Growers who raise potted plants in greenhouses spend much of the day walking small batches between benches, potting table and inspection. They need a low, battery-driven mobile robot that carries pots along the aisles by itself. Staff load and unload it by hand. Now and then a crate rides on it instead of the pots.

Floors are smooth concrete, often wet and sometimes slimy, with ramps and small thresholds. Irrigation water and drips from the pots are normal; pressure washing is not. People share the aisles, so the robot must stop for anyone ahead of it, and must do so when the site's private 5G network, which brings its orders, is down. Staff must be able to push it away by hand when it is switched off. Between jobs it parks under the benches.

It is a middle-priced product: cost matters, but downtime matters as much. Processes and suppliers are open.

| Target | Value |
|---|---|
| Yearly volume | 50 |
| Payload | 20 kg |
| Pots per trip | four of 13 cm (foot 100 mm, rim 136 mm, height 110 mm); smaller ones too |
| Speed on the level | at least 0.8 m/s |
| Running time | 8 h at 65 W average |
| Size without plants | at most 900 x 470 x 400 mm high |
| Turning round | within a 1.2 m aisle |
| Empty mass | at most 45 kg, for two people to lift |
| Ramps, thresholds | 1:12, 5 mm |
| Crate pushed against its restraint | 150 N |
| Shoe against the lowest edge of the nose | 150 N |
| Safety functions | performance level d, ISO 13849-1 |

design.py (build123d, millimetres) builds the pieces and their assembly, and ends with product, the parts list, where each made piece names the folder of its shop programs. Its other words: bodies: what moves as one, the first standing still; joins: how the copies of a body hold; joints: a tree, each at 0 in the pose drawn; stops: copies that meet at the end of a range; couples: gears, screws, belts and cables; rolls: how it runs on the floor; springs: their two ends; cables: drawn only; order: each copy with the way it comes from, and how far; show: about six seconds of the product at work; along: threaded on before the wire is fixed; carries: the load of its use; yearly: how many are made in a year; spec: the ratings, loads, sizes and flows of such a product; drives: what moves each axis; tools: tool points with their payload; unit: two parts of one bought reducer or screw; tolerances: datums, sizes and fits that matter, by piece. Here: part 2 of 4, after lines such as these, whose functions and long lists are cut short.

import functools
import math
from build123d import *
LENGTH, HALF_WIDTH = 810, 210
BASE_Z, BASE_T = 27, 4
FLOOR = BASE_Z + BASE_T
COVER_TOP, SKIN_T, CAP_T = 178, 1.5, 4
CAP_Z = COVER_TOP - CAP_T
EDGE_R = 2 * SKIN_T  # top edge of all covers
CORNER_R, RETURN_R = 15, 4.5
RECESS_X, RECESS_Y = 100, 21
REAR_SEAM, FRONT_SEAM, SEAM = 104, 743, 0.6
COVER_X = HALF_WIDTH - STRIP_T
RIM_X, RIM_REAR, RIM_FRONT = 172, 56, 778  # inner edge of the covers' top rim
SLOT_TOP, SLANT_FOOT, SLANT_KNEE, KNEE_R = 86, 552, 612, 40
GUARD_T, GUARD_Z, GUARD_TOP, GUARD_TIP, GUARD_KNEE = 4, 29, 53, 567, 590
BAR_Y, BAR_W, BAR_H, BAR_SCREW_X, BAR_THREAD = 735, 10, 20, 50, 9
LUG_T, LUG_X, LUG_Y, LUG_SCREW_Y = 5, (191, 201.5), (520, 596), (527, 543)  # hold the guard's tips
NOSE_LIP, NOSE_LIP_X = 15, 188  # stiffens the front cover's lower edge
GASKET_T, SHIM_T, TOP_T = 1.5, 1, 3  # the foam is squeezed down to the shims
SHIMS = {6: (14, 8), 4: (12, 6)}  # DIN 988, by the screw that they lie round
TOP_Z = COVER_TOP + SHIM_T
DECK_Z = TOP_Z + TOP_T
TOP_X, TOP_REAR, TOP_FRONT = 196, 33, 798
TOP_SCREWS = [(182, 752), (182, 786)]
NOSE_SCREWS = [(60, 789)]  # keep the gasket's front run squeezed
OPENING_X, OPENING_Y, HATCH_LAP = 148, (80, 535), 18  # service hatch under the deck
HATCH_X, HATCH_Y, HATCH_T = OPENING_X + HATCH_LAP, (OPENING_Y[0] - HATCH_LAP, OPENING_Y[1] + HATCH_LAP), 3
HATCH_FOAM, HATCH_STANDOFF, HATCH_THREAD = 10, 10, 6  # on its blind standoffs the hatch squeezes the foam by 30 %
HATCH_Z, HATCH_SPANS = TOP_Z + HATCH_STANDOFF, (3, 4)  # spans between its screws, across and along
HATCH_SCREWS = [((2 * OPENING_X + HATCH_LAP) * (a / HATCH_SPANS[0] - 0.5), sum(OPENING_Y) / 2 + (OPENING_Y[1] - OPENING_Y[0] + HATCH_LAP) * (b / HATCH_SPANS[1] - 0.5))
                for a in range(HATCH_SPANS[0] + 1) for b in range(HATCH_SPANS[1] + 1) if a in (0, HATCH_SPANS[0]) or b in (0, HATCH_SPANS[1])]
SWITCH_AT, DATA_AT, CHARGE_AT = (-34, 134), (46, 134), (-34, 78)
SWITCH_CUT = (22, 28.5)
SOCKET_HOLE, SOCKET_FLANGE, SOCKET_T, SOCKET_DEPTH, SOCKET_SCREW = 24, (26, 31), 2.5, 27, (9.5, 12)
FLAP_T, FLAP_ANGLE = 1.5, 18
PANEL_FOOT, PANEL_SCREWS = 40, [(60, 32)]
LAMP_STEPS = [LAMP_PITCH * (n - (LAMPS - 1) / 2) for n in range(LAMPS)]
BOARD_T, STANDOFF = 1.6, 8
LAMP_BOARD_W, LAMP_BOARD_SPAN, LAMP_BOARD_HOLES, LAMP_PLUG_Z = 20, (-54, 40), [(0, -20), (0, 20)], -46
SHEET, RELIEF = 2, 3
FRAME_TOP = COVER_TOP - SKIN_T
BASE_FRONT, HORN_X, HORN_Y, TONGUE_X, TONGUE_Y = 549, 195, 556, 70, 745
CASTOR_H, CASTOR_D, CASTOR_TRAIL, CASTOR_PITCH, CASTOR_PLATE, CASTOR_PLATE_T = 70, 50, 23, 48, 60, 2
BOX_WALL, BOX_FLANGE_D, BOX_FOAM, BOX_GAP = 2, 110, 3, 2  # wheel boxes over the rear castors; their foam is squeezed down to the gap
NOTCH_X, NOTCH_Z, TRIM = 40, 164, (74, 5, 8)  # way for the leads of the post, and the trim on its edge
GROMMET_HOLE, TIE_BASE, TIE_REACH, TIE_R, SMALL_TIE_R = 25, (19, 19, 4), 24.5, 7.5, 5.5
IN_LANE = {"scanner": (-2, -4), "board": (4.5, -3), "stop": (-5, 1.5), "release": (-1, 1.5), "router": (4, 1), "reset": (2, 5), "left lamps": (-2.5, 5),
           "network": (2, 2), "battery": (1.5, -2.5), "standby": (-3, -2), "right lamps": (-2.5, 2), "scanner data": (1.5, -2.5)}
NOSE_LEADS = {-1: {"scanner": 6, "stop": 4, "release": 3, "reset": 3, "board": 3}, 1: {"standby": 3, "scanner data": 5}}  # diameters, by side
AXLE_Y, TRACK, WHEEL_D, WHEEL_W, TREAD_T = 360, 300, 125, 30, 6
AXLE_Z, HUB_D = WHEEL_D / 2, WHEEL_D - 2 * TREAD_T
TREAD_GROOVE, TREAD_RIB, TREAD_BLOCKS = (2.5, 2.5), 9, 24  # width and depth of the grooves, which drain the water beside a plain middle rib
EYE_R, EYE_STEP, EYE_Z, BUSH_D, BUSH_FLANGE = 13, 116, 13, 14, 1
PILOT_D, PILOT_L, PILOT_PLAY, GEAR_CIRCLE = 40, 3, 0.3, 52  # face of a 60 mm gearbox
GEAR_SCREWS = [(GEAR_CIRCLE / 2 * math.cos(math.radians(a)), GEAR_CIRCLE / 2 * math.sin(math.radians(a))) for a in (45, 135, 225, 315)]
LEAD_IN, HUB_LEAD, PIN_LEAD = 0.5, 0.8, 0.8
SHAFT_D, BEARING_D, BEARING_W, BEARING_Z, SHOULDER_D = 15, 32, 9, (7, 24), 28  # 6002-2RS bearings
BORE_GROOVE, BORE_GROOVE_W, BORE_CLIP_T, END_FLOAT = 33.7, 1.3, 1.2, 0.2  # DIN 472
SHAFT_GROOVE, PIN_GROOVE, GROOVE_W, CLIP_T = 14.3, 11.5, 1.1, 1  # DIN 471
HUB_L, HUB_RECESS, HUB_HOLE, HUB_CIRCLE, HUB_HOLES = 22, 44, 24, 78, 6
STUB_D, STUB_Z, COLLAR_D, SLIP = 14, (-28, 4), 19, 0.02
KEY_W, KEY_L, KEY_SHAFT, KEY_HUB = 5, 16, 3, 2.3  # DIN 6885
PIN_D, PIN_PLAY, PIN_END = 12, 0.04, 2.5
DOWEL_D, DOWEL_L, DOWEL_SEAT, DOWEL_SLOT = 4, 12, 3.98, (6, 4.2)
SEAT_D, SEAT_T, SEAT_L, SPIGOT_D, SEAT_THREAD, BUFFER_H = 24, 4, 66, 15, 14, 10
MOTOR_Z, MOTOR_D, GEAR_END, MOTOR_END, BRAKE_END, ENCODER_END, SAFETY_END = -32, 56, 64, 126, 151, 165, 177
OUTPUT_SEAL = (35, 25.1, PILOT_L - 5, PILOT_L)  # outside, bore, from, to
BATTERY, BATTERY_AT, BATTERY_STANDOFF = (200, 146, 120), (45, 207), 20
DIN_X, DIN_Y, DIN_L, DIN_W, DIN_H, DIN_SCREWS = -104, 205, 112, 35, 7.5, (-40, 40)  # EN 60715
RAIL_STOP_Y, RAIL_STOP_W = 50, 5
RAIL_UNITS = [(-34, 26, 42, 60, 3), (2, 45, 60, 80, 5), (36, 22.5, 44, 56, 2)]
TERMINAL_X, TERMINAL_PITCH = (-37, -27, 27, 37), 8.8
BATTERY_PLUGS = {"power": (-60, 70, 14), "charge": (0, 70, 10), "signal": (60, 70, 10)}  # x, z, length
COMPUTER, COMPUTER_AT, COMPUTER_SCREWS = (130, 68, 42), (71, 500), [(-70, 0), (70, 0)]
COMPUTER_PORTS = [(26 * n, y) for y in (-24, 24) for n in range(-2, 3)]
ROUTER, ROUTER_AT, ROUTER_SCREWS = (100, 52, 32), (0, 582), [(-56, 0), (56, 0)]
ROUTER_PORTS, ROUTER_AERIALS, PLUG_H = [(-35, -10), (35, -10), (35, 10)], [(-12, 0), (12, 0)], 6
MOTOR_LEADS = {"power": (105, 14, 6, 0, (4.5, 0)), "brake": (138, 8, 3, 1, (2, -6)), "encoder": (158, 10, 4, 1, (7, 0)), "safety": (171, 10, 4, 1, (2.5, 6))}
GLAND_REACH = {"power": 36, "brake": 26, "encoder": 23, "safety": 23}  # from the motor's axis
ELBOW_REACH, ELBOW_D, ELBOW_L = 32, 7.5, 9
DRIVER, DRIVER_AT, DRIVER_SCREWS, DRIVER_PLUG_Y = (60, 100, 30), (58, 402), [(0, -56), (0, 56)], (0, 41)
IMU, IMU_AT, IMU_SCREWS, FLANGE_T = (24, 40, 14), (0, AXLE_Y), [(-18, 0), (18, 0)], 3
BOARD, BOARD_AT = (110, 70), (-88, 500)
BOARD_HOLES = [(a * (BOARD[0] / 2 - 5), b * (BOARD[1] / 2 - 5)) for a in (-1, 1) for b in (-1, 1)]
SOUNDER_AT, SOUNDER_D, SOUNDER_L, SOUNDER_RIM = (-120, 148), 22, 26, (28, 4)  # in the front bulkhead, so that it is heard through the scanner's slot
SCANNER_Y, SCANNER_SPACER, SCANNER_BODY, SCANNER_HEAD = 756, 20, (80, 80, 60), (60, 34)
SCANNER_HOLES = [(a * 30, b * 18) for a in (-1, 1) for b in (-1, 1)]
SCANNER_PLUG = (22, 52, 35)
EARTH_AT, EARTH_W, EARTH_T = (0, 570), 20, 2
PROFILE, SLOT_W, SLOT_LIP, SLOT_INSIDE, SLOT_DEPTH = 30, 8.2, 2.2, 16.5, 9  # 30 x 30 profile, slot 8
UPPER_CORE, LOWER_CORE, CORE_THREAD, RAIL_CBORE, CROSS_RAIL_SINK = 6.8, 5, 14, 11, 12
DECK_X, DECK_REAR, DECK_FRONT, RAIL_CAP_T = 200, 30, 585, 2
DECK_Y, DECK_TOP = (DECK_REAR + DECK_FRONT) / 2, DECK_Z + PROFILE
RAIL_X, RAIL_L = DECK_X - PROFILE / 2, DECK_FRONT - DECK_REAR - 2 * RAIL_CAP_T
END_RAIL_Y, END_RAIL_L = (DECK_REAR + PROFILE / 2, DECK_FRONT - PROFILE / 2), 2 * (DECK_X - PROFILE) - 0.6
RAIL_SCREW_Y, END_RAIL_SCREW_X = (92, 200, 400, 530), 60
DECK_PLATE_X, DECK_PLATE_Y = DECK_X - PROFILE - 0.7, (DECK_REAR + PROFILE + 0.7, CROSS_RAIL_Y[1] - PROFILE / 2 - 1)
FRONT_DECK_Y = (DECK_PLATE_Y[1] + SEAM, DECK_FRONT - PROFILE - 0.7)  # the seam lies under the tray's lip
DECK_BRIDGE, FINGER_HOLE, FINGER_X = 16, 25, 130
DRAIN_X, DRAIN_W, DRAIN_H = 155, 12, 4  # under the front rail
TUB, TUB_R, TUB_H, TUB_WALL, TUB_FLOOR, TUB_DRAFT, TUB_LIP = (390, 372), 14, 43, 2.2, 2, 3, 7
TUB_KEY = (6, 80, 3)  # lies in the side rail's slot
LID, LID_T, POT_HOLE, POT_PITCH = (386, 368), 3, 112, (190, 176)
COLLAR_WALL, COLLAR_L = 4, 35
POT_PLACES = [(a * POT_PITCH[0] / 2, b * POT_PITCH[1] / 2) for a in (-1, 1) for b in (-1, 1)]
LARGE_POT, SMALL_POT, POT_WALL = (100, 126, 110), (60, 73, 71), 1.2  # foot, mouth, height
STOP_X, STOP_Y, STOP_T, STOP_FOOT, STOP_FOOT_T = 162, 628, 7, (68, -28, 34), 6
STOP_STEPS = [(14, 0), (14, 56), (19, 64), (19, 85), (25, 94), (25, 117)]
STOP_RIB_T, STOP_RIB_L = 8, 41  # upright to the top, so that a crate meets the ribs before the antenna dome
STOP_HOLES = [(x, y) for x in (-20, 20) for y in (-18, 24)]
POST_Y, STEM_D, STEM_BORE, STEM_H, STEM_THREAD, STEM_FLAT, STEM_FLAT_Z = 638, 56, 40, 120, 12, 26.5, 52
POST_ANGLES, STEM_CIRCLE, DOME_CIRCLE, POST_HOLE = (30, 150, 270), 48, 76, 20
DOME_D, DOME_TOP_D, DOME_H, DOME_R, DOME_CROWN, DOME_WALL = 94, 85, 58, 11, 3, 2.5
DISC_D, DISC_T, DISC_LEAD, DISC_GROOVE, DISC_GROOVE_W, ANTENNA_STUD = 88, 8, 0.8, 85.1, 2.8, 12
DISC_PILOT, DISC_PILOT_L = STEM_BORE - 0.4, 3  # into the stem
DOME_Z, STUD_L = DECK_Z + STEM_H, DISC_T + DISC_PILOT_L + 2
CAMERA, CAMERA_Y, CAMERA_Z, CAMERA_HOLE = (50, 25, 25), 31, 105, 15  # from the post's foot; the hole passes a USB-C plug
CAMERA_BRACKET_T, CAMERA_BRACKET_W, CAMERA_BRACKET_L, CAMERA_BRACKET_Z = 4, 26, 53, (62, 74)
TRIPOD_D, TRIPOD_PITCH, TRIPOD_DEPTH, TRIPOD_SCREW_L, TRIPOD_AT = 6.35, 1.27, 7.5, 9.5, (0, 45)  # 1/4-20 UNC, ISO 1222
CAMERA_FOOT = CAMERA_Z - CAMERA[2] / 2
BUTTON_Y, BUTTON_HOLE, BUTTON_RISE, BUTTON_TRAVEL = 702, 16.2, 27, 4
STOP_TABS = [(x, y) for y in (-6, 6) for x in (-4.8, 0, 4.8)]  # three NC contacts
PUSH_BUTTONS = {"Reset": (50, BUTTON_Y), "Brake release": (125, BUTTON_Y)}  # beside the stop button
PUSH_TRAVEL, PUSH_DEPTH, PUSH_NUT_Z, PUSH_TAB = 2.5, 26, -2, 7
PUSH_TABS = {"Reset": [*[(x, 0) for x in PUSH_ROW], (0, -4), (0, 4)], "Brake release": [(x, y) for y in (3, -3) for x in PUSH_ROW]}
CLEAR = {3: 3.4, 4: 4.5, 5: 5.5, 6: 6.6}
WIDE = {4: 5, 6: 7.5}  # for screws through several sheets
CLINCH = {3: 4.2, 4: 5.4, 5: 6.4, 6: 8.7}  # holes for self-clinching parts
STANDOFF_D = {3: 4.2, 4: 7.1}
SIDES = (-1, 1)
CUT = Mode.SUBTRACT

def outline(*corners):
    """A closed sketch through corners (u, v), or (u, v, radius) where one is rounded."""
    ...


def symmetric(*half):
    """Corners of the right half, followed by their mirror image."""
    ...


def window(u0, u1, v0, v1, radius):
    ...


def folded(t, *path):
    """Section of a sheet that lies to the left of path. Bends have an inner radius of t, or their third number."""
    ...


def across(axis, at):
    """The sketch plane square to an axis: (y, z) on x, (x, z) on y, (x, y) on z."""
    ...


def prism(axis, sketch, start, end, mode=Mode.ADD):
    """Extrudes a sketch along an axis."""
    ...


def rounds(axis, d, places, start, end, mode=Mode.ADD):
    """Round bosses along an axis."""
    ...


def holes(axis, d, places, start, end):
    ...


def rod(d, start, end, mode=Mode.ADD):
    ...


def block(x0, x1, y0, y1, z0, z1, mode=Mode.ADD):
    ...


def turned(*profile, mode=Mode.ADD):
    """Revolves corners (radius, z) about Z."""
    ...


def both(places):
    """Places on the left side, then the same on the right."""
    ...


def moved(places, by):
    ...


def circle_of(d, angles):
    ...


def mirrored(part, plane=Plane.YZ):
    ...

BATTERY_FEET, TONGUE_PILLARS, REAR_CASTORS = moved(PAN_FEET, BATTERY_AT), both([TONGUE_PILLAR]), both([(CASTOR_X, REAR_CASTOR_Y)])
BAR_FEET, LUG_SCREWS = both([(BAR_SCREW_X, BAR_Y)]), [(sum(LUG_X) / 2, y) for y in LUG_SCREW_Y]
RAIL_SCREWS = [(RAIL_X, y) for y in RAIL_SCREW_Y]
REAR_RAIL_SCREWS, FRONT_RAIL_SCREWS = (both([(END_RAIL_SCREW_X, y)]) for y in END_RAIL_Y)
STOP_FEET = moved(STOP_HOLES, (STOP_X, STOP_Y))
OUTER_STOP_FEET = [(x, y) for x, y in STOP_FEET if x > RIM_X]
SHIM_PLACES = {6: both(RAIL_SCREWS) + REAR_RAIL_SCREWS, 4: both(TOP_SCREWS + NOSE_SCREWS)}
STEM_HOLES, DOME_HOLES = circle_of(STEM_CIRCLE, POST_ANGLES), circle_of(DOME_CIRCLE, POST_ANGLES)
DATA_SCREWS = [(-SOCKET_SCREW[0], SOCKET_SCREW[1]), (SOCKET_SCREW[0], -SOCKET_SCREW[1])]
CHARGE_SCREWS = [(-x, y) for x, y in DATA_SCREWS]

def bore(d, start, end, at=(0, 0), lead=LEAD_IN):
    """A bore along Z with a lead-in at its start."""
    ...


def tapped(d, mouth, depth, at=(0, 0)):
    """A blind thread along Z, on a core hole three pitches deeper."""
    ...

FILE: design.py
def corner_cap_outline():
    return outline((RECESS_X, RIM_REAR), (RECESS_X, 0, RETURN_R), (HALF_WIDTH, 0, CORNER_R), (HALF_WIDTH, REAR_SEAM), (RIM_X, REAR_SEAM), (RIM_X, RIM_REAR, 4))


@functools.cache
def make_right_corner_cap():
    with BuildPart() as cap:
        prism("z", corner_cap_outline(), CAP_Z, COVER_TOP)
        outer = [e for e in cap.edges().group_by(Axis.Z)[-1] if e.center().Y < CORNER_R or not RECESS_X + 1 < e.center().X < HALF_WIDTH - 1]
        fillet(outer, EDGE_R)
        holes("z", WIDE[6], RAIL_SCREWS[:1], CAP_Z, COVER_TOP)
    return cap.part


def make_left_corner_cap():
    return mirrored(make_right_corner_cap())


def make_rear_panel():
    face = (RECESS_Y, RECESS_Y + SKIN_T)
    with BuildPart() as panel:
        prism("x", folded(SKIN_T, (RIM_REAR, COVER_TOP), (RECESS_Y, COVER_TOP), (RECESS_Y, FLOOR), (PANEL_FOOT, FLOOR)), SEAM - RECESS_X, RECESS_X - SEAM)
        (x, z), (w, h) = SWITCH_AT, SWITCH_CUT
        block(x - w / 2, x + w / 2, *face, z - h / 2, z + h / 2, CUT)
        holes("y", SOCKET_HOLE, [DATA_AT, CHARGE_AT], *face)
        holes("y", CLEAR[3], moved(DATA_SCREWS, DATA_AT) + moved(CHARGE_SCREWS, CHARGE_AT), *face)
        holes("z", CLINCH[4], both(PANEL_SCREWS), FLOOR, FLOOR + SKIN_T)
        holes("z", BOX_FLANGE_D + 2, REAR_CASTORS, FLOOR, FLOOR + SKIN_T)  # clear of the castors' boxes
        holes("z", CLINCH[6], REAR_RAIL_SCREWS, FRAME_TOP, COVER_TOP)
    return panel.part


def make_front_cover():
    with BuildPart() as cover:
        prism("z", folded(SKIN_T, *symmetric((COVER_X, FRONT_SEAM), (COVER_X, LENGTH, CORNER_R - SKIN_T))), SLOT_TOP, CAP_Z)
        block(-NOSE_LIP_X - SKIN_T, NOSE_LIP_X + SKIN_T, LENGTH - SKIN_T, LENGTH, SLOT_TOP, SLOT_TOP + 2.5 * SKIN_T, CUT)
        prism("x", folded(SKIN_T, (LENGTH - NOSE_LIP, SLOT_TOP), (LENGTH, SLOT_TOP), (LENGTH, SLOT_TOP + 4 * SKIN_T)), -NOSE_LIP_X, NOSE_LIP_X)
    return cover.part


def front_cap_outline():
    return outline((COVER_X, LENGTH, CORNER_R), (-COVER_X, LENGTH, CORNER_R), (-COVER_X, FRONT_SEAM), (-RIM_X, FRONT_SEAM), (-RIM_X, RIM_FRONT, 4),
                   (RIM_X, RIM_FRONT, 4), (RIM_X, FRONT_SEAM), (COVER_X, FRONT_SEAM))


def make_front_cap():
    with BuildPart() as cap:
        prism("z", front_cap_outline(), CAP_Z, COVER_TOP)
        fillet([e for e in cap.edges().group_by(Axis.Z)[-1] if e.center().Y > LENGTH - CORNER_R or abs(e.center().X) > COVER_X - 1], EDGE_R)
        holes("z", WIDE[4], both(TOP_SCREWS), CAP_Z, COVER_TOP)
        holes("z", CLINCH[4], both(NOSE_SCREWS), CAP_Z, COVER_TOP)
    return cap.part


def make_guard():
    with BuildPart() as guard:
        prism("z", folded(GUARD_T, *symmetric((HALF_WIDTH, GUARD_TIP), (HALF_WIDTH, LENGTH, CORNER_R - GUARD_T))), GUARD_Z, GUARD_TOP)
        prism("x", outline((GUARD_TIP, GUARD_Z + 2), (GUARD_KNEE, GUARD_TOP), (GUARD_TIP, GUARD_TOP)), -HALF_WIDTH, HALF_WIDTH, CUT)
    return guard.part


def make_guard_bar():
    with BuildPart() as bar:
        block(GUARD_T - HALF_WIDTH, HALF_WIDTH - GUARD_T, -BAR_W / 2, BAR_W / 2, 0, BAR_H)
        for side in SIDES:
            tapped(5, 0, BAR_THREAD, (side * BAR_SCREW_X, 0))
    return bar.part


def lug_outline():
    (inner, outer), (rear, front), face = LUG_X, LUG_Y, HALF_WIDTH - GUARD_T
    return outline((inner, rear, 2), (outer, rear, 2), (outer, HORN_Y, 4), (face, GUARD_TIP + 5), (face, front), (face - 6, front, 2), (inner, GUARD_TIP, 8))


def make_guard_lug():
    """Welded inside a tip of the guard; turned over, it serves the left side."""
    with BuildPart() as lug:
        prism("z", lug_outline(), 0, LUG_T)
        holes("z", 4, LUG_SCREWS, 0, LUG_T)  # M4
    return lug.part


def top_outline():
    return window(-TOP_X, TOP_X, TOP_REAR, TOP_FRONT, 8)


def make_top_gasket():
    """Closed-cell foam, stuck under the top plate; drawn at its free thickness."""
    foam = (TOP_Z - GASKET_T, TOP_Z)
    with BuildPart() as gasket:
        prism("z", top_outline(), *foam)
        prism("z", window(-RIM_X - 1, RIM_X + 1, RIM_REAR - 1, RIM_FRONT + 1, 5), *foam, CUT)
        for d, places in SHIM_PLACES.items():
            holes("z", SHIMS[d][0] + 0.5, places, *foam)
        holes("z", 10, both(OUTER_STOP_FEET), *foam)
    return gasket.part


def make_top_plate():
    with BuildPart() as plate:
        prism("z", top_outline(), TOP_Z, DECK_Z)
        holes("z", WIDE[6], both(RAIL_SCREWS) + REAR_RAIL_SCREWS, TOP_Z, DECK_Z)
        holes("z", WIDE[4], both(TOP_SCREWS + NOSE_SCREWS), TOP_Z, DECK_Z)
        holes("z", CLINCH[6], FRONT_RAIL_SCREWS, TOP_Z, DECK_Z)
        holes("z", CLINCH[4], both(STOP_FEET), TOP_Z, DECK_Z)
        holes("z", CLEAR[4], moved(STEM_HOLES, (0, POST_Y)), TOP_Z, DECK_Z)
        holes("z", POST_HOLE, [(0, POST_Y)], TOP_Z, DECK_Z)
        holes("z", BUTTON_HOLE, [(0, BUTTON_Y), *PUSH_BUTTONS.values()], TOP_Z, DECK_Z)
        prism("z", opening_outline(), TOP_Z, DECK_Z, CUT)
        holes("z", STANDOFF_D[4], HATCH_SCREWS, TOP_Z, DECK_Z)
    return plate.part


def opening_outline():
    return window(-OPENING_X, OPENING_X, *OPENING_Y, 10)


def hatch_outline():
    return window(-HATCH_X, HATCH_X, *HATCH_Y, 6)


def make_hatch():
    """Over the battery, the mounting rail, the spring caps, the drivers, the computer and the interface board"""
    with BuildPart() as hatch:
        prism("z", hatch_outline(), HATCH_Z, HATCH_Z + HATCH_T)
        holes("z", CLEAR[4], HATCH_SCREWS, HATCH_Z, HATCH_Z + HATCH_T)
    return hatch.part


def make_hatch_gasket():
    """Soft closed-cell EPDM foam (40 kPa at 25 %), stuck under the hatch; drawn at its free thickness."""
    foam = (HATCH_Z - HATCH_FOAM, HATCH_Z)
    with BuildPart() as gasket:
        prism("z", hatch_outline(), *foam)
        prism("z", opening_outline(), *foam, CUT)
        holes("z", STANDOFF_D[4] + 0.9, HATCH_SCREWS, *foam)
    return gasket.part


# ================================================================ deck
def profile_section(core, open_slots):
    """30 x 30 profile with four chambers; those at open_slots (degrees from the top) are slots."""
    half, lip, floor = PROFILE / 2, PROFILE / 2 - SLOT_LIP, PROFILE / 2 - SLOT_DEPTH
    chamber = outline(*symmetric((floor - 1.6, floor), (SLOT_INSIDE / 2, SLOT_INSIDE / 2 + 1.6), (SLOT_INSIDE / 2, lip)))
    mouth = outline(*symmetric((SLOT_W / 2, floor + 1), (SLOT_W / 2, half + 1)))
    with BuildSketch() as section:
        RectangleRounded(PROFILE, PROFILE, 2)
        with PolarLocations(0, 4):
            add(chamber, mode=CUT)
        for angle in open_slots:
            add(mouth, rotation=angle, mode=CUT)
        Circle(core / 2, mode=CUT)
        with GridLocations(23.2, 23.2, 2, 2):
            Circle(1.65, mode=CUT)
    return section.sketch


def lower_section():
    return profile_section(LOWER_CORE, (0, 180))


def upper_section():
    return profile_section(UPPER_CORE, (0, 90, 180))


def rail_holes(places, sink=SLOT_DEPTH):
    """For M6 cap screws whose heads are sunk in the top slot."""
    holes("z", CLEAR[6], places, -PROFILE / 2, PROFILE / 2)
    holes("z", RAIL_CBORE, places, PROFILE / 2 - sink, PROFILE / 2)


def make_side_rail():
    with BuildPart() as rail:
        prism("x", lower_section(), -RAIL_L / 2, RAIL_L / 2)
        rail_holes([(y - DECK_Y, 0) for y in RAIL_SCREW_Y])
        for end in SIDES:
            holes("x", 6, [(0, 0)], end * RAIL_L / 2, end * (RAIL_L / 2 - CORE_THREAD))  # M6
    return rail.part


def make_end_rail():
    with BuildPart() as rail:
        prism("x", lower_section(), -END_RAIL_L / 2, END_RAIL_L / 2)
        rail_holes(both([(END_RAIL_SCREW_X, 0)]))
    return rail.part


def make_front_rail():
    """An end rail with two notches, through which spilt water leaves the deck frame"""
    with BuildPart() as rail:
        add(make_end_rail())
        for x in (-DRAIN_X, DRAIN_X):
            block(x - DRAIN_W / 2, x + DRAIN_W / 2, -PROFILE / 2, PROFILE / 2, -PROFILE / 2, DRAIN_H - PROFILE / 2, CUT)
    return rail.part


def make_cross_rail():
    with BuildPart() as rail:
        prism("x", upper_section(), -DECK_X, DECK_X)
        rail_holes(both([(RAIL_X, 0)]), CROSS_RAIL_SINK)
    return rail.part


def make_rail_cap():
    with BuildPart() as cap:
        prism("z", window(-PROFILE / 2, PROFILE / 2, -PROFILE / 2, PROFILE / 2, 2), 0, RAIL_CAP_T)
        rod(CLEAR[6], 0, RAIL_CAP_T, CUT)
    return cap.part


def deck_pan(span):
    """Stands on its side skirts, flush with the rails; the skirts at its ends bridge the hatch. Origin under its middle."""
    x, y, corner = DECK_PLATE_X, (span[1] - span[0]) / 2, 3 * SHEET
    prism("y", folded(SHEET, *symmetric((x, 0), (x, PROFILE))), corner - y, y - corner)
    prism("x", folded(SHEET, *symmetric((y, PROFILE - DECK_BRIDGE), (y, PROFILE))), corner - x, x - corner)


def make_deck_plate():
    """Lies under the tray, and lifts out."""
    with BuildPart() as plate:
        deck_pan(DECK_PLATE_Y)
        holes("z", FINGER_HOLE, both([(FINGER_X, 0)]), PROFILE - SHEET, PROFILE)
    return plate.part


def make_front_deck_plate():
    """Fills the deck frame ahead of the tray; the front cross rail holds it down."""
    with BuildPart() as plate:
        deck_pan(FRONT_DECK_Y)
    return plate.part


def tub_outline(grow):
    return window(-TUB[0] / 2 - grow, TUB[0] / 2 + grow, -TUB[1] / 2 - grow, TUB[1] / 2 + grow, TUB_R + grow)


def tub_body(inset, lip):
    """The tray as a full body, inset from its outer skin, under a flange of the given width."""
    slope, neck = math.tan(math.radians(TUB_DRAFT)), TUB_H - TUB_WALL + inset
    with BuildPart() as tub:
        loft([Plane.XY.offset(z) * tub_outline(z * slope - inset) for z in (min(inset, TUB_FLOOR), neck)])
        fillet(tub.edges().group_by(Axis.Z)[0], 2 * TUB_WALL - inset)
        prism("z", tub_outline(lip), neck, neck + TUB_WALL)
        fillet(tub.faces().filter_by(Plane.XY).sort_by(Axis.Z)[1].inner_wires()[0].edges(), TUB_WALL + inset)
    return tub.part


def make_tray():
    with BuildPart() as tray:
        add(tub_body(0, TUB_LIP))
        add(tub_body(TUB_WALL, 2 * TUB_LIP), mode=CUT)
    return tray.part


def make_tray_key():
    """Glued under the tray; the cross rails hold the tray lengthwise, two of these sideways."""
    with BuildPart() as key:
        prism("z", window(-TUB_KEY[0] / 2, TUB_KEY[0] / 2, -TUB_KEY[1] / 2, TUB_KEY[1] / 2, 2), 0, TUB_KEY[2])
    return key.part


def make_tray_lid():
    with BuildPart() as lid:
        prism("z", window(-LID[0] / 2, LID[0] / 2, -LID[1] / 2, LID[1] / 2, TUB_R - 1), 0, LID_T)
        holes("z", POT_HOLE, POT_PLACES, 0, LID_T)
    return lid.part


def make_pot_collar():
    with BuildPart() as collar:
        rod(POT_HOLE + 2 * COLLAR_WALL, 0, COLLAR_L)
        rod(POT_HOLE, 0, COLLAR_L, CUT)
    return collar.part


# ================================================================ load stops and post
def make_load_stop():
    """Origin under the rear face of its upright."""
    width, rear, front = STOP_FOOT
    with BuildPart() as stop:
        prism("z", window(-width / 2, width / 2, rear, front, 4), 0, STOP_FOOT_T)
        prism("y", outline(*symmetric(*STOP_STEPS)), 0, STOP_T)
        block(-STOP_RIB_T / 2, STOP_RIB_T / 2, -STOP_RIB_L, 0, 0, STOP_STEPS[-1][1])
        holes("z", CLEAR[4], STOP_HOLES, 0, STOP_FOOT_T)
    return stop.part


def make_post_stem():
    with BuildPart() as stem:
        rod(STEM_D, 0, STEM_H)
        rod(STEM_BORE, 0, STEM_H, CUT)
        for at in STEM_HOLES:
            tapped(4, 0, STEM_THREAD, at)
            tapped(4, STEM_H, -STEM_THREAD, at)
        block(-STEM_D, STEM_D, STEM_FLAT, STEM_D, STEM_FLAT_Z, STEM_H, CUT)  # seat of the camera bracket
        holes("y", 4, [(0, z) for z in CAMERA_BRACKET_Z], 0, STEM_D)  # M4
        holes("y", CAMERA_HOLE, [(0, CAMERA_Z)], 0, STEM_D)
    return stem.part


def make_antenna_base():
    r, groove = DISC_D / 2, ((DISC_T - DISC_GROOVE_W) / 2, (DISC_T + DISC_GROOVE_W) / 2)
    with BuildPart() as disc:
        turned((0, 0), (r, 0), (r, groove[0]), (DISC_GROOVE / 2, groove[0]), (DISC_GROOVE / 2, groove[1]), (r, groove[1]), (r, DISC_T - DISC_LEAD), (r - DISC_LEAD, DISC_T), (0, DISC_T))
        turned((0, 0), (DISC_PILOT / 2, 0), (DISC_PILOT / 2, DISC_LEAD - DISC_PILOT_L), (DISC_PILOT / 2 - DISC_LEAD, -DISC_PILOT_L), (0, -DISC_PILOT_L))
        rod(ANTENNA_STUD, -DISC_PILOT_L, DISC_T, CUT)  # M12
        holes("z", CLEAR[4], STEM_HOLES, 0, DISC_T)
        holes("z", CLEAR[3], DOME_HOLES, 0, DISC_T)
    return disc.part


def make_antenna_dome():
    foot, top, shoulder, seat_r = DOME_D / 2, DOME_TOP_D / 2, DOME_H - DOME_CROWN, DISC_D / 2 + 0.2
    with BuildPart() as dome:
        with BuildSketch(Plane.XZ) as skin:
            with BuildLine():
                Polyline((0, DOME_H), (0, 0), (foot, 0), (top, shoulder))
                TangentArc((0, DOME_H), (top, shoulder), tangent=(1, 0))
            make_face()
            fillet(skin.vertices().sort_by_distance((top, shoulder, 0))[0], DOME_R)
        revolve(axis=Axis.Z)
        turned((0, 0), (seat_r + 0.6, 0), (seat_r, 1.5), (seat_r, DISC_T), (seat_r - 0.8, DISC_T + 1), (top - DOME_WALL, shoulder - DOME_WALL + 1, DOME_R - DOME_WALL), (0, DOME_H - DOME_WALL), mode=CUT)
        rounds("z", 12, DOME_HOLES, DISC_T, DISC_T + 12)  # bosses for M3 inserts
        holes("z", 4, DOME_HOLES, DISC_T, DISC_T + 7)
    return dome.part


def make_camera_bracket():
    """Origin at the foot of the post."""
    with BuildPart() as bracket:
        prism("x", folded(CAMERA_BRACKET_T, (CAMERA_BRACKET_L, CAMERA_FOOT), (STEM_FLAT, CAMERA_FOOT), (STEM_FLAT, CAMERA_BRACKET_Z[0] - 7)), -CAMERA_BRACKET_W / 2, CAMERA_BRACKET_W / 2)
        holes("y", CLEAR[4], [(0, z) for z in CAMERA_BRACKET_Z], STEM_FLAT, STEM_FLAT + CAMERA_BRACKET_T)
        holes("z", 7, [TRIPOD_AT], CAMERA_FOOT - CAMERA_BRACKET_T, CAMERA_FOOT)
    return bracket.part


# ================================================================ circuit boards
def make_interface_board():
    with BuildPart() as board:
        block(-BOARD[0] / 2, BOARD[0] / 2, -BOARD[1] / 2, BOARD[1] / 2, 0, BOARD_T)
        holes("z", 3.2, BOARD_HOLES, 0, BOARD_T)
    return board.part


def make_lamp_board():
    with BuildPart() as board:
        block(-LAMP_BOARD_W / 2, LAMP_BOARD_W / 2, *LAMP_BOARD_SPAN, 0, BOARD_T)
        holes("z", 3.2, LAMP_BOARD_HOLES, 0, BOARD_T)
        holes("z", 0.9, [(x, z) for z in LAMP_STEPS for x in (-1.27, 1.27)], 0, BOARD_T)
    return board.part


# ================================================================ bought: gear motor, in the drive's frame
MOTOR_AXIS = [(0, MOTOR_Z)]


def gland(name):
    """Where a fixed lead leaves the motor; its plug is at the far end, on top of the tray."""
    x, d, *_ = MOTOR_LEADS[name]
    rounds("z", d, [(x, 0)], MOTOR_Z - GLAND_REACH[name], MOTOR_Z - 18)
    if name == "power":
        rounds("x", ELBOW_D, [(0, MOTOR_Z - ELBOW_REACH)], x - ELBOW_L, x)


def make_gearbox_case():
    with BuildPart() as case:
        prism("z", window(-30, 30, -30, 30, 6), 2 * MOTOR_Z, 0)
        rod(PILOT_D - 0.03, 0, PILOT_L)
        rounds("x", MOTOR_D, MOTOR_AXIS, 30, GEAR_END)
        rod(53, -56, -13, CUT)
        rod(OUTPUT_SEAL[1], -60, PILOT_L, CUT)
        rod(OUTPUT_SEAL[0], *OUTPUT_SEAL[2:], CUT)
        holes("x", 26, MOTOR_AXIS, 0, 34)
        holes("x", 46, MOTOR_AXIS, 34, GEAR_END - 4)
        holes("x", 8.1, MOTOR_AXIS, 34, GEAR_END)
        holes("z", 5, GEAR_SCREWS, -11, 0)
    return case.part


def make_gearbox_output():
    """Keyed hollow shaft with its bevel wheel."""
    with BuildPart() as output:
        turned((0, -59.8), (12.5, -59.8), (12.5, MOTOR_Z + 7.5), (15, MOTOR_Z + 7.5), (25, MOTOR_Z + 12.5), (25, -13.2), (12.5, -13.2), (12.5, PILOT_L), (0, PILOT_L))
        bore(STUB_D, PILOT_L, STUB_Z[0] - 3)
        block(-KEY_W / 2, KEY_W / 2, 0, STUB_D / 2 + KEY_HUB, STUB_Z[0], PILOT_L, CUT)
    return output.part

def make_gearbox_input():
    """Planetary stage with the bevel pinion."""
    with BuildPart() as stage:
        revolve(Plane.XY.offset(MOTOR_Z) * outline((15, 0), (15, 7), (25, 12), (34.2, 12), (34.2, 22), (GEAR_END - 4.2, 22), (GEAR_END - 4.2, 4), (48, 4), (48, 0)), Axis((0, 0, MOTOR_Z), (1, 0, 0)))
    return stage.part


def make_motor_stator():
    with BuildPart() as stator:
        rounds("x", MOTOR_D, MOTOR_AXIS, GEAR_END, MOTOR_END)
        gland("power")
        holes("x", 29, MOTOR_AXIS, GEAR_END + 8, MOTOR_END - 8)
        holes("x", 8.1, MOTOR_AXIS, GEAR_END, MOTOR_END)
    return stator.part


def make_motor_rotor():
    with BuildPart() as rotor:
        rounds("x", 8, MOTOR_AXIS, 48, SAFETY_END - 4)
        rounds("x", 28, MOTOR_AXIS, GEAR_END + 8.3, MOTOR_END - 8.3)
    return rotor.part


def make_motor_brake():
    with BuildPart() as brake:
        rounds("x", 46, MOTOR_AXIS, MOTOR_END, BRAKE_END)
        gland("brake")
        holes("x", 35, MOTOR_AXIS, MOTOR_END + 3, MOTOR_END + 7.4)
        holes("x", 10, MOTOR_AXIS, MOTOR_END, BRAKE_END)
    return brake.part


def make_brake_disc():
    with BuildPart() as disc:
        rounds("x", 34, MOTOR_AXIS, MOTOR_END + 3.2, MOTOR_END + 7.2)
        holes("x", 8, MOTOR_AXIS, MOTOR_END, BRAKE_END)
    return disc.part


def make_motor_encoder():
    with BuildPart() as encoder:
        rounds("x", 40, MOTOR_AXIS, BRAKE_END, ENCODER_END)
        gland("encoder")
        holes("x", 20, MOTOR_AXIS, BRAKE_END, ENCODER_END)
    return encoder.part


def make_safety_encoder():
    """A second encoder on the motor's shaft, with a supply and a lead of its own."""
    with BuildPart() as encoder:
        rounds("x", 40, MOTOR_AXIS, ENCODER_END, SAFETY_END)
        gland("safety")
        holes("x", 20, MOTOR_AXIS, ENCODER_END, SAFETY_END - 3)
    return encoder.part


# ================================================================ bought: drive wheel, bearings and small drive parts
def make_wheel_hub():
    with BuildPart() as hub:
        rod(HUB_D, 0, WHEEL_W)
        rod(HUB_RECESS, HUB_L, WHEEL_W, CUT)
        bore(SHAFT_D, 0, WHEEL_W, lead=HUB_LEAD)
        block(-KEY_W / 2, KEY_W / 2, 0, SHAFT_D / 2 + KEY_HUB, 0, HUB_L, CUT)
        with PolarLocations(HUB_CIRCLE / 2, HUB_HOLES):
            Hole(HUB_HOLE / 2)
    return hub.part


def make_tread():
    """Crowned rubber, bonded to the hub; two grooves run round it, and cross grooves lead from them through both shoulders."""
    (width, depth), r, middle = TREAD_GROOVE, WHEEL_D / 2, WHEEL_W / 2
    with BuildPart() as tread:
        turned((HUB_D / 2, 0), (r - 0.5, 0, 2.5), (r, middle), (r - 0.5, WHEEL_W, 2.5), (HUB_D / 2, WHEEL_W))
        for side in SIDES:
            rib = middle + side * TREAD_RIB / 2
            turned((r - depth, rib), (r + 1, rib), (r + 1, rib + side * width), (r - depth, rib + side * width), mode=CUT)
            with BuildSketch() as grooves:
                with PolarLocations(r, TREAD_BLOCKS, start_angle=180 / TREAD_BLOCKS):
                    Rectangle(2 * depth - 1, width)
            prism("z", grooves.sketch, rib + side * width / 2, middle + side * middle, CUT)
    return tread.part


def ring(outer, inner, start, end):
    with BuildPart() as piece:
        rod(outer, start, end)
        rod(inner, start, end, CUT)
    return piece.part


def make_bearing_inner():
    return ring(20.4, SHAFT_D, 0, BEARING_W)


def make_bearing_outer():
    with BuildPart() as outer:
        turned((13.3, 0), (BEARING_D / 2, 0, 0.3), (BEARING_D / 2, BEARING_W, 0.3), (13.3, BEARING_W), (13.3, BEARING_W - 0.3), (10.25, BEARING_W - 0.3), (10.25, 0.3), (13.3, 0.3))
    return outer.part


def make_bush():
    with BuildPart() as bush:
        turned((PIN_D / 2, -8), (BUSH_D / 2 - 0.4, -8), (BUSH_D / 2, -7.2), (BUSH_D / 2, 0), (10, 0), (10, BUSH_FLANGE), (PIN_D / 2, BUSH_FLANGE))
    return bush.part


def make_shaft_circlip(groove):
    with BuildPart() as clip:
        with BuildSketch():
            with Locations((0, 0.4)):
                Circle(groove / 2 + 1.7)
            with Locations((0, -groove / 2 - 0.8)):
                RectangleRounded(9.5, 4, 1)
            Circle(groove / 2, mode=CUT)
            Rectangle(3.3, groove, align=(Align.CENTER, Align.MAX), mode=CUT)
        extrude(amount=CLIP_T)
    return clip.part


def make_bore_circlip():
    with BuildPart() as clip:
        with BuildSketch():
            Circle(BORE_GROOVE / 2)
            with Locations((0, -0.6)):
                Circle(BORE_GROOVE / 2 - 2.6, mode=CUT)
            with Locations((0, 3.7 - BORE_GROOVE / 2)):
                RectangleRounded(14, 3.2, 1)
            Rectangle(6.6, BORE_GROOVE, align=(Align.CENTER, Align.MAX), mode=CUT)
        extrude(amount=BORE_CLIP_T)
    return clip.part


def make_key():
    with BuildPart() as key:
        with BuildSketch():
            SlotOverall(KEY_L, KEY_W)
        extrude(amount=KEY_W)
    return key.part


def make_dowel():
    r = DOWEL_D / 2
    with BuildPart() as dowel:
        turned((0, 0), (r - 0.2, 0), (r, 0.6), (r, DOWEL_L - 0.6), (r - 0.2, DOWEL_L), (0, DOWEL_L))
    return dowel.part


def make_buffer_stud():
    with BuildPart() as stud:
        turned((0, -1.5), (6.5, -1.5), (6.5, 0), (2, 0), (2, 9.6), (1.6, 10), (0, 10))
    return stud.part


def make_buffer():
    with BuildPart() as buffer:
        turned((0, -BUFFER_H), (6.3, -BUFFER_H, 0.9), (7.5, 0), (6.5, 0), (6.5, -1.5), (0, -1.5))
    return buffer.part


# ================================================================ bought: swivel castor, its wheel trailing along -y
CASTOR_AXLE = [(-CASTOR_TRAIL, CASTOR_D / 2 - CASTOR_H)]


def make_castor_plate():
    with BuildPart() as plate:
        prism("z", window(-CASTOR_PLATE / 2, CASTOR_PLATE / 2, -CASTOR_PLATE / 2, CASTOR_PLATE / 2, 5), -CASTOR_PLATE_T, 0)
        with GridLocations(CASTOR_PITCH, CASTOR_PITCH, 2, 2):
            Hole(3.1)
        turned((0, -2), (14.4, -2), (18.4, -5.9), (4, -5.9), (4, -12.2), (5.8, -12.2), (3.6, -14), (0, -14))  # upper race and king pin
    return plate.part


def make_castor_fork():
    (y, z), = CASTOR_AXLE
    with BuildPart() as fork:
        prism("y", folded(2, *symmetric((14.5, -CASTOR_H), (14.5, -10, 3))), -CASTOR_D, CASTOR_D)
        prism("x", outline((20, -10), (-20, -10), (y - 11, z - 8, 7), (y + 5, z - 8, 7), (20, -18)), -CASTOR_D, CASTOR_D, Mode.INTERSECT)
        turned((0, -10), (20, -10), (18.4, -6), (0, -6))  # lower race
        rod(8.2, -14, 0, CUT)
        rounds("x", 6, CASTOR_AXLE, -14.5, 14.5)
        for side in SIDES:
            rounds("x", 10, CASTOR_AXLE, side * 14.5, side * 18.4)
    return fork.part


def make_castor_wheel():
    with BuildPart() as wheel:
        rounds("x", CASTOR_D, CASTOR_AXLE, -10, 10)
        fillet(wheel.edges().filter_by(GeomType.CIRCLE), 3.2)
        for side in SIDES:
            holes("x", 33, CASTOR_AXLE, side * 4, side * 10)
        rounds("x", 14.8, CASTOR_AXLE, -12.3, 12.3)
        holes("x", 6.2, CASTOR_AXLE, -13, 13)
    return wheel.part


# ================================================================ bought: electrics, each standing on z = 0
def case(size, radius=3, screws=(), thread=4):
    """A housing with tapped holes in its foot."""
    prism("z", window(-size[0] / 2, size[0] / 2, -size[1] / 2, size[1] / 2, radius), 0, size[2])
    if screws:
        holes("z", thread, screws, 0, 2 * thread)


def flanged_case(size, radius, screws):
    """A housing on a flange, for M4 screws from above."""
    x, y = (max(size[n] / 2, screws[-1][n] + 5) for n in (0, 1))
    case(size, radius)
    prism("z", window(-x, x, -y, y, radius), 0, FLANGE_T)
    holes("z", CLEAR[4], screws, 0, FLANGE_T)


def make_battery():
    with BuildPart() as battery:
        case(BATTERY, 6)
        for x, z, length in BATTERY_PLUGS.values():  # keyed sockets
            prism("y", window(x - 14, x + 14, z - 8, z + 8, 2), -BATTERY[1] / 2 - length, -BATTERY[1] / 2)
    return battery.part


def make_din_rail():
    with BuildPart() as rail:
        prism("y", folded(1, *symmetric((-DIN_W / 2, DIN_H - 1), (-13.5, DIN_H - 1, 0.8), (-13.5, 0, 0.8))), -DIN_L / 2, DIN_L / 2)
        holes("z", 5.2, [(0, y) for y in DIN_SCREWS], 0, 1)
    return rail.part


def rail_clips(width):
    """A clip under each lip of the rail, whose top is at z = 0."""
    lip = DIN_W / 2
    clip = [(lip + 0.1, 0), (lip + 0.1, -1.05), (lip - 0.6, -1.05), (lip + 0.6, -3.5), (lip + 1.6, -3.5), (lip + 1.6, 0)]
    for side in SIDES:
        prism("y", outline(*[(side * x, z) for x, z in clip]), -width / 2, width / 2)


def terminal_rows(unit):
    rows = RAIL_UNITS[unit][4]
    return [TERMINAL_PITCH * (n - (rows - 1) / 2) for n in range(rows)]


def make_rail_device(unit):
    _, width, shoulder, height, _ = RAIL_UNITS[unit]
    with BuildPart() as device:
        prism("y", outline(*symmetric((42, 0), (42, shoulder), (22.5, shoulder), (22.5, height))), -width / 2, width / 2)
        rail_clips(width)
        holes("z", 5, [(x, y) for x in TERMINAL_X for y in terminal_rows(unit)], shoulder - 1, shoulder)  # push-in terminals
    return device.part


def make_rail_stop():
    with BuildPart() as stop:
        prism("y", outline(*symmetric((24, 0), (24, 20), (14, 28))), -RAIL_STOP_W / 2, RAIL_STOP_W / 2)
        rail_clips(RAIL_STOP_W)
    return stop.part


def make_computer():
    with BuildPart() as computer:
        flanged_case(COMPUTER, 3, COMPUTER_SCREWS)
        for n in range(-7, 8):  # cooling fins
            block(8 * n - 2, 8 * n + 2, -16, 16, COMPUTER[2] - 8, COMPUTER[2], CUT)
        for x, y in COMPUTER_PORTS:
            block(x - 7, x + 7, y - 4, y + 4, COMPUTER[2] - 1, COMPUTER[2], CUT)
    return computer.part


def make_router():
    with BuildPart() as router:
        flanged_case(ROUTER, 3, ROUTER_SCREWS)
        rounds("z", 8, ROUTER_AERIALS, ROUTER[2], ROUTER[2] + PLUG_H)
        for x, y in ROUTER_PORTS:
            block(x - 7, x + 7, y - 6, y + 6, ROUTER[2] - 1, ROUTER[2], CUT)
    return router.part


def make_motor_driver():
    with BuildPart() as driver:
        flanged_case(DRIVER, 2, DRIVER_SCREWS)
        for y in DRIVER_PLUG_Y:  # plugs: supply, safety and bus in the middle, motor and encoder at the front
            block(-24, 24, y - 5, y + 5, DRIVER[2], DRIVER[2] + PLUG_H)
        for n in range(-3, 4):  # cooling fins
            for start, end in ((-46, -8), (8, 32)):
                block(8 * n - 2, 8 * n + 2, start, end, DRIVER[2] - 5, DRIVER[2], CUT)
    return driver.part


def make_inertial_unit():
    with BuildPart() as unit:
        flanged_case(IMU, 3, IMU_SCREWS)
    return unit.part


def make_scanner():
    with BuildPart() as scanner:
        case(SCANNER_BODY, 12, SCANNER_HOLES, 5)
        rounds("y", 14, both([SCANNER_PLUG[::2]]), SCANNER_BODY[1] / 2, SCANNER_PLUG[1])  # M12 plugs
    return scanner.part


def make_scanner_window():
    with BuildPart() as head:
        turned((0, SCANNER_BODY[2]), (SCANNER_HEAD[0] / 2 + 3, SCANNER_BODY[2]), (SCANNER_HEAD[0] / 2, SCANNER_BODY[2] + SCANNER_HEAD[1], 3), (0, SCANNER_BODY[2] + SCANNER_HEAD[1]))
    return head.part


def make_camera():
    """Origin at the foot of the post."""
    with BuildPart() as camera:
        with BuildSketch(across("y", CAMERA_Y)):
            with Locations((0, CAMERA_Z)):
                SlotOverall(CAMERA[0], CAMERA[2])
        extrude(amount=-CAMERA[1])
        fillet(camera.edges().group_by(Axis.Y)[0], 4)
        holes("y", 9, [(x, CAMERA_Z) for x in (-13, 0, 13)], CAMERA_Y + CAMERA[1] - 1, CAMERA_Y + CAMERA[1])  # lenses
        rounds("y", 7, [(0, CAMERA_Z)], CAMERA_Y - 2, CAMERA_Y)  # sleeve of its fixed lead
        holes("z", TRIPOD_D, [TRIPOD_AT], CAMERA_FOOT, CAMERA_FOOT + TRIPOD_DEPTH)
    return camera.part


def make_antenna():
    with BuildPart() as antenna:
        turned((0, -STUD_L), (ANTENNA_STUD / 2, -STUD_L), (ANTENNA_STUD / 2, 0), (19, 0), (16, 40, 5), (0, 40))
    return antenna.part


def make_dome_seal():
    with BuildPart() as seal:
        Torus(DISC_D / 2 - 0.6, 1)
    return seal.part


def make_grommet(ways=((19, (0, 0)),)):
    """For a 25 mm hole; ways are the diameter and place of each hole through it."""
    r = GROMMET_HOLE / 2
    with BuildPart() as grommet:
        turned((0, 2), (r + 3, 2, 0.8), (r + 3, 0), (r, 0), (r, -SHEET), (r + 3, -SHEET), (r + 3, -SHEET - 2, 0.8), (0, -SHEET - 2))
        for d, at in ways:
            holes("z", d, [at], -SHEET - 2, 2)
    return grommet.part


def make_lead_grommet(which):
    """Slit, so that it closes round the motors' leads once their plugs have passed the tray."""
    return make_grommet([(d, at) for _, _, d, grommet, place in MOTOR_LEADS.values() if grommet == which for at in both([place])])


def make_nose_grommet(side):
    """Slit, so that it closes round the leads to the nose; its y is up."""
    return make_grommet([(d, (side * IN_LANE[name][0], IN_LANE[name][1])) for name, d in NOSE_LEADS[side].items()])


def make_snap_bushing():
    """Guards the post's leads in the top plate; slits let its barbed skirt spring in."""
    r, catch = POST_HOLE / 2 - 0.1, -TOP_T - 0.1
    with BuildPart() as bushing:
        turned((r - 1.4, 1.5, 1), (r + 2, 1.5, 0.5), (r + 2, 0), (r, 0), (r, catch), (r + 0.6, catch - 0.3), (r - 0.3, -9), (r - 1.4, -9, 0.5))
        block(-0.75, 0.75, -POST_HOLE, POST_HOLE, -9, 0, CUT)
        block(-POST_HOLE, POST_HOLE, -0.75, 0.75, -9, 0, CUT)
    return bushing.part


def make_cable_bush():
    """Slit, so that it closes round the lead; drawn at its free size."""
    r = CAMERA_HOLE / 2 + 0.6
    with BuildPart() as bush:
        turned((2, 2), (r + 1.4, 2, 0.8), (r + 1.4, 0), (r, 0), (r, -5), (r - 1, -6.5), (2, -6.5))
    return bush.part


def make_cable_tie(r):
    """Self-adhesive stand-off base on z = 0; below it the tie is drawn tight round a bundle that runs along y."""
    with BuildPart() as tie:
        block(-TIE_BASE[0] / 2, TIE_BASE[0] / 2, -TIE_BASE[1] / 2, TIE_BASE[1] / 2, -TIE_BASE[2], 0)
        block(-3, 3, -3, 3, r - 1 - TIE_REACH, 0)
        rounds("y", 2 * r + 2, [(0, -TIE_REACH)], -1.8, 1.8)
        holes("y", 2 * r, [(0, -TIE_REACH)], -3, 3)
    return tie.part


def make_edge_trim():
    """U section over a sheet whose edge lies along x at z = 0."""
    length, width, height = TRIM
    with BuildPart() as trim:
        prism("x", outline(*symmetric((width / 2, SHEET - height), (width / 2, SHEET, 2))), -length / 2, length / 2)
        block(-length / 2, length / 2, -SHEET / 2, SHEET / 2, -height, 0, CUT)
    return trim.part


def make_antistatic_strap():
    """Hangs from its screw at the origin and trails on the floor."""
    drop = 0.2 - BASE_Z + EARTH_T
    with BuildPart() as strap:
        prism("x", folded(EARTH_T, (80, drop), (50, drop, 20), (14, 0, 8), (-9, 0)), -EARTH_W / 2, EARTH_W / 2)
        rod(CLEAR[4], -EARTH_T, 0, CUT)
    return strap.part


def make_lamp():
    with BuildPart() as lamp:
        turned((0, 0), (2.9, 0), (2.9, 1), (2.5, 1), (2.5, 8.6, 2.4), (0, 8.6))
        rounds("z", 0.5, [(-1.27, 0), (1.27, 0)], -4, 0)
    return lamp.part


# ================================================================ bought: panel fittings, the panel's face at z = 0
def make_button_body():
    with BuildPart() as body:
        turned((0, -9.5), (8, -9.5), (8, 0), (10, 0), (10, 5, 1.2), (6.7, 5), (6.7, 0), (0, 0))
    return body.part


def make_button_head():
    with BuildPart() as head:
        turned((0, BUTTON_TRAVEL), (6.6, BUTTON_TRAVEL), (6.6, 13), (14, 13, 1.5), (15, BUTTON_RISE, 3), (0, BUTTON_RISE))
    return head.part


def make_button_nut():
    return ring(20, 16, -TOP_T - 4, -TOP_T)


def make_button_contacts():
    with BuildPart() as contacts:
        block(-7.5, 7.5, -7.5, 7.5, -28, -9.5)
        for x, y in STOP_TABS:
            block(x - 1.4, x + 1.4, y - 0.25, y + 0.25, -34, -28)
    return contacts.part


def make_push_body(name):
    with BuildPart() as body:
        turned((0, -PUSH_DEPTH), (7, -PUSH_DEPTH), (7, -15), (8, -15), (8, 0), (9, 0), (9, 1.2), (8.2, 2), (7.2, 2), (7.2, 1.75), (6.1, 1.75), (6.1, -0.6 - PUSH_TRAVEL), (0, -0.6 - PUSH_TRAVEL))
        for x, y in PUSH_TABS[name]:
            block(x - 0.25, x + 0.25, y - 1.4, y + 1.4, -PUSH_DEPTH - PUSH_TAB, -PUSH_DEPTH)
    return body.part


def make_push_head():
    with BuildPart() as head:
        turned((0, -0.5), (6, -0.5), (6, 2.3, 0.25), (0, 2.3))
    return head.part


def make_push_nut():
    with BuildPart() as nut:
        with BuildSketch(Plane.XY.offset(PUSH_NUT_Z)):
            RegularPolygon(9, 6, major_radius=False)
            Circle(8.04, mode=CUT)
        extrude(amount=-3)
    return nut.part


def make_sounder():
    """Origin on the face of its panel."""
    (rim, height), r = SOUNDER_RIM, SOUNDER_D / 2
    with BuildPart() as sounder:
        turned((0, -SOUNDER_L), (r - 1, -SOUNDER_L), (r - 1, -12), (r, -12), (r, 0), (rim / 2, 0), (rim / 2, height, 1.5), (2.5, height), (2.5, 1), (0, 1))
    return sounder.part


def make_sounder_nut():
    return ring(SOUNDER_RIM[0], SOUNDER_D, -SHEET - SOUNDER_RIM[1], -SHEET)


def make_switch_housing():
    w, h = SWITCH_CUT[0] / 2, SWITCH_CUT[1] / 2
    with BuildPart() as housing:
        prism("z", window(-12.5, 12.5, -15.5, 15.5, 1), 0, 2.2)
        block(0.15 - w, w - 0.15, 0.15 - h, h - 0.15, -17, 0)
        for side in SIDES:  # snap wedges
            prism("x", outline((side * (h - 0.2), -SKIN_T), (side * (h + 0.55), -SKIN_T - 0.5), (side * (h - 0.2), -11)), -5, 5)
        block(0.85 - w, w - 0.85, 1.15 - h, h - 1.15, -5.6, 2.2, CUT)
        holes("x", 1.3, [(0, 1.1)], 0.4 - w, w - 0.4)
        for x, y in both([(5.5, 0), (5.5, -10)]):
            block(x - 3.15, x + 3.15, y - 0.4, y + 0.4, -26, -17)
    return housing.part


def make_switch_rocker():
    w = SWITCH_CUT[0] / 2
    with BuildPart() as rocker:
        prism("x", outline((-12.4, -1.6), (12.7, 0.8), (11.9, 6), (0, 2.6), (-12.6, 2.6)), 1 - w, w - 1)
        rounds("x", 1.2, [(0, 1.1)], 0.45 - w, w - 0.45)
    return rocker.part


def socket_flange(screws, start, end):
    prism("z", window(-SOCKET_FLANGE[0] / 2, SOCKET_FLANGE[0] / 2, -SOCKET_FLANGE[1] / 2, SOCKET_FLANGE[1] / 2, 3.5), start, end)
    holes("z", 3.2, screws, start, end)


def make_data_socket():
    with BuildPart() as socket:
        socket_flange(DATA_SCREWS, 0, SOCKET_T)
        rod(SOCKET_HOLE - 0.4, -SOCKET_DEPTH, SOCKET_T + 1.5)
        rod(19.5, -8, SOCKET_T + 1.5, CUT)
        block(-6, 6, -4, 4, -20, 0, CUT)  # RJ45
        block(-4.5, 4.5, 10.5, 14.5, SOCKET_T, SOCKET_T + 3)  # latch
    return socket.part


def make_charging_socket():
    """Female: its three sleeves lie deep in the insulator, and the plug opens a contact as it goes in."""
    with BuildPart() as socket:
        socket_flange(CHARGE_SCREWS, FLAP_T, FLAP_T + SOCKET_T)
        rod(SOCKET_HOLE - 0.4, -SOCKET_DEPTH, FLAP_T + SOCKET_T + 1.5)
        rod(19.5, -14, FLAP_T + SOCKET_T + 1.5, CUT)
        rod(15.5, -14, FLAP_T)
        holes("z", 2.6, circle_of(9, (0, 180, 270)), -14, FLAP_T)
    return socket.part


def make_socket_flap():
    """Rubber sealing cap, clamped under the flange and standing ajar."""
    top = SOCKET_FLANGE[1] / 2
    with BuildPart() as flap:
        socket_flange(CHARGE_SCREWS, 0, FLAP_T)
        rod(SOCKET_HOLE, 0, FLAP_T, CUT)
        prism("x", outline((top - 1, 0), (top + 3, 0), (top + 4, 10, 2), (top + 0.3, 10), (top + 0.3, FLAP_T), (top - 1, FLAP_T)), -8, 8)
        with BuildSketch(Plane(Location((0, top + 3, 8), (-FLAP_ANGLE, 0, 0)))):
            with Locations((0, -16)):
                RectangleRounded(SOCKET_FLANGE[0], 34, 4)
            with Locations((0, -33)):
                Circle(3.5)
        extrude(amount=3.5)
    return flap.part


# ================================================================ bought: fasteners
@functools.cache
def make_fastener(standard):
    """Screws bear on z = 0 and point down; nuts, studs and standoffs stand on z = 0."""
    kind, size = standard.split()
    d, length = [*map(int, size[1:].split("x")), 0][:2]
    r = d / 2
    with BuildPart() as piece:
        if kind in ("ISO7380", "ISO4762"):
            head, high = {3: 5.7, 4: 7.6, 5: 9.5, 6: 10.5}[d] / 2, 0.55 * d
            crown = [(head, 0.15 * high), (0.85 * head, 0.55 * high), (0.45 * head, high)]
            if kind == "ISO4762":
                head, high = {5: 8.5, 6: 10}[d] / 2, d
                crown = [(head, 0.9 * d), (head - 0.1 * d, d)]
            turned((0, -length), (0.8 * r, -length), (r, 0.2 * r - length), (r, 0), (head, 0), *crown, (0, high))
            with BuildSketch(Plane.XY.offset(high)):
                RegularPolygon(0.3 * d, 6, major_radius=False)
            extrude(amount=-0.55 * high, mode=CUT)
        elif kind == "CLINCH":
            body, high = {4: (7.9, 2), 5: (8.7, 2), 6: (11, 4)}[d]
            turned((r, -0.9), (CLINCH[d] / 2, -0.9), (CLINCH[d] / 2, 0), (body / 2, 0), (body / 2, high), (r, high))
        elif kind == "ISO10511":
            flats, hexagon, high = {3: (2.75, 2.4, 4), 5: (4, 4.7, 6.2)}[d]
            with BuildSketch():
                RegularPolygon(flats, 6, major_radius=False)
                Circle(r, mode=CUT)
            extrude(amount=hexagon)
            turned((r, hexagon), (0.94 * flats, hexagon), (0.94 * flats, high - 0.6), (0.8 * flats, high), (r, high))
        elif kind == "STUD":
            turned((0, 0), (r, 0), (r, length - 0.6), (r - 0.6, length), (0, length))
        else:
            outer, start = {"STANDOFF": (STANDOFF_D[d], 0), "INSERT": (d + 1, -length)}[kind]
            turned((r, start), (outer / 2, start), (outer / 2, start + length), (r, start + length))
    return piece.part


def make_hatch_standoff():
    """Closed at its head, so that no screw hole leads into the body. The head sinks flush as it is pressed in"""
    with BuildPart() as standoff:
        with BuildSketch():
            RegularPolygon(4, 6, major_radius=False)
        extrude(amount=-0.5)
        rod(STANDOFF_D[4], 0, HATCH_STANDOFF)
        rod(4, HATCH_STANDOFF - HATCH_THREAD, HATCH_STANDOFF, CUT)
    return standoff.part


def make_tripod_screw():
    r = TRIPOD_D / 2
    with BuildPart() as screw:
        turned((0, -TRIPOD_SCREW_L), (r - 0.6, -TRIPOD_SCREW_L), (r, 0.6 - TRIPOD_SCREW_L), (r, 0), (5.5, 0), (5.5, 0.5), (4.7, 1.9), (2.6, 3.4), (0, 3.4))
        with BuildSketch(Plane.XY.offset(3.4)):
            RegularPolygon(2, 6, major_radius=False)
        extrude(amount=-2.2, mode=CUT)
    return screw.part


def make_slot_nut():
    """T-nut across a slot that runs along y; z = 0 bears under the lips."""
    with BuildPart() as nut:
        prism("y", outline(*symmetric((6.2, -4.2), (8, -2.4), (8, 0), (3.9, 0), (3.9, 1.6))), -3.9, 3.9)
        rod(6, -5, 2, CUT)
    return nut.part


# ================================================================ the load: potted plants
def pot_radius(size, z):
    foot, mouth, height = size
    return (foot + (mouth - foot) * z / height) / 2


def make_pot(size):
    height = size[2]
    r, step, lip = functools.partial(pot_radius, size), 0.8 * height, 0.035 * height
    with BuildPart() as pot:
        turned((0, 0), (r(0), 0), (r(step), step), (r(step) + 1, step), (r(height) + 1, height - 3), (r(height) + 1 + lip, height - 3), (r(height) + lip, height),
               (r(height) - POT_WALL, height), (r(POT_WALL) - POT_WALL, POT_WALL), (0, POT_WALL))
    return pot.part


def make_soil(size, level):
    with BuildPart() as soil:
        turned((0, POT_WALL), (pot_radius(size, POT_WALL) - POT_WALL - 0.05, POT_WALL), (pot_radius(size, level) - POT_WALL - 0.05, level), (0, level + 2))
        rod(0.06 * size[0], level - 20, level + 2, CUT)
    return soil.part
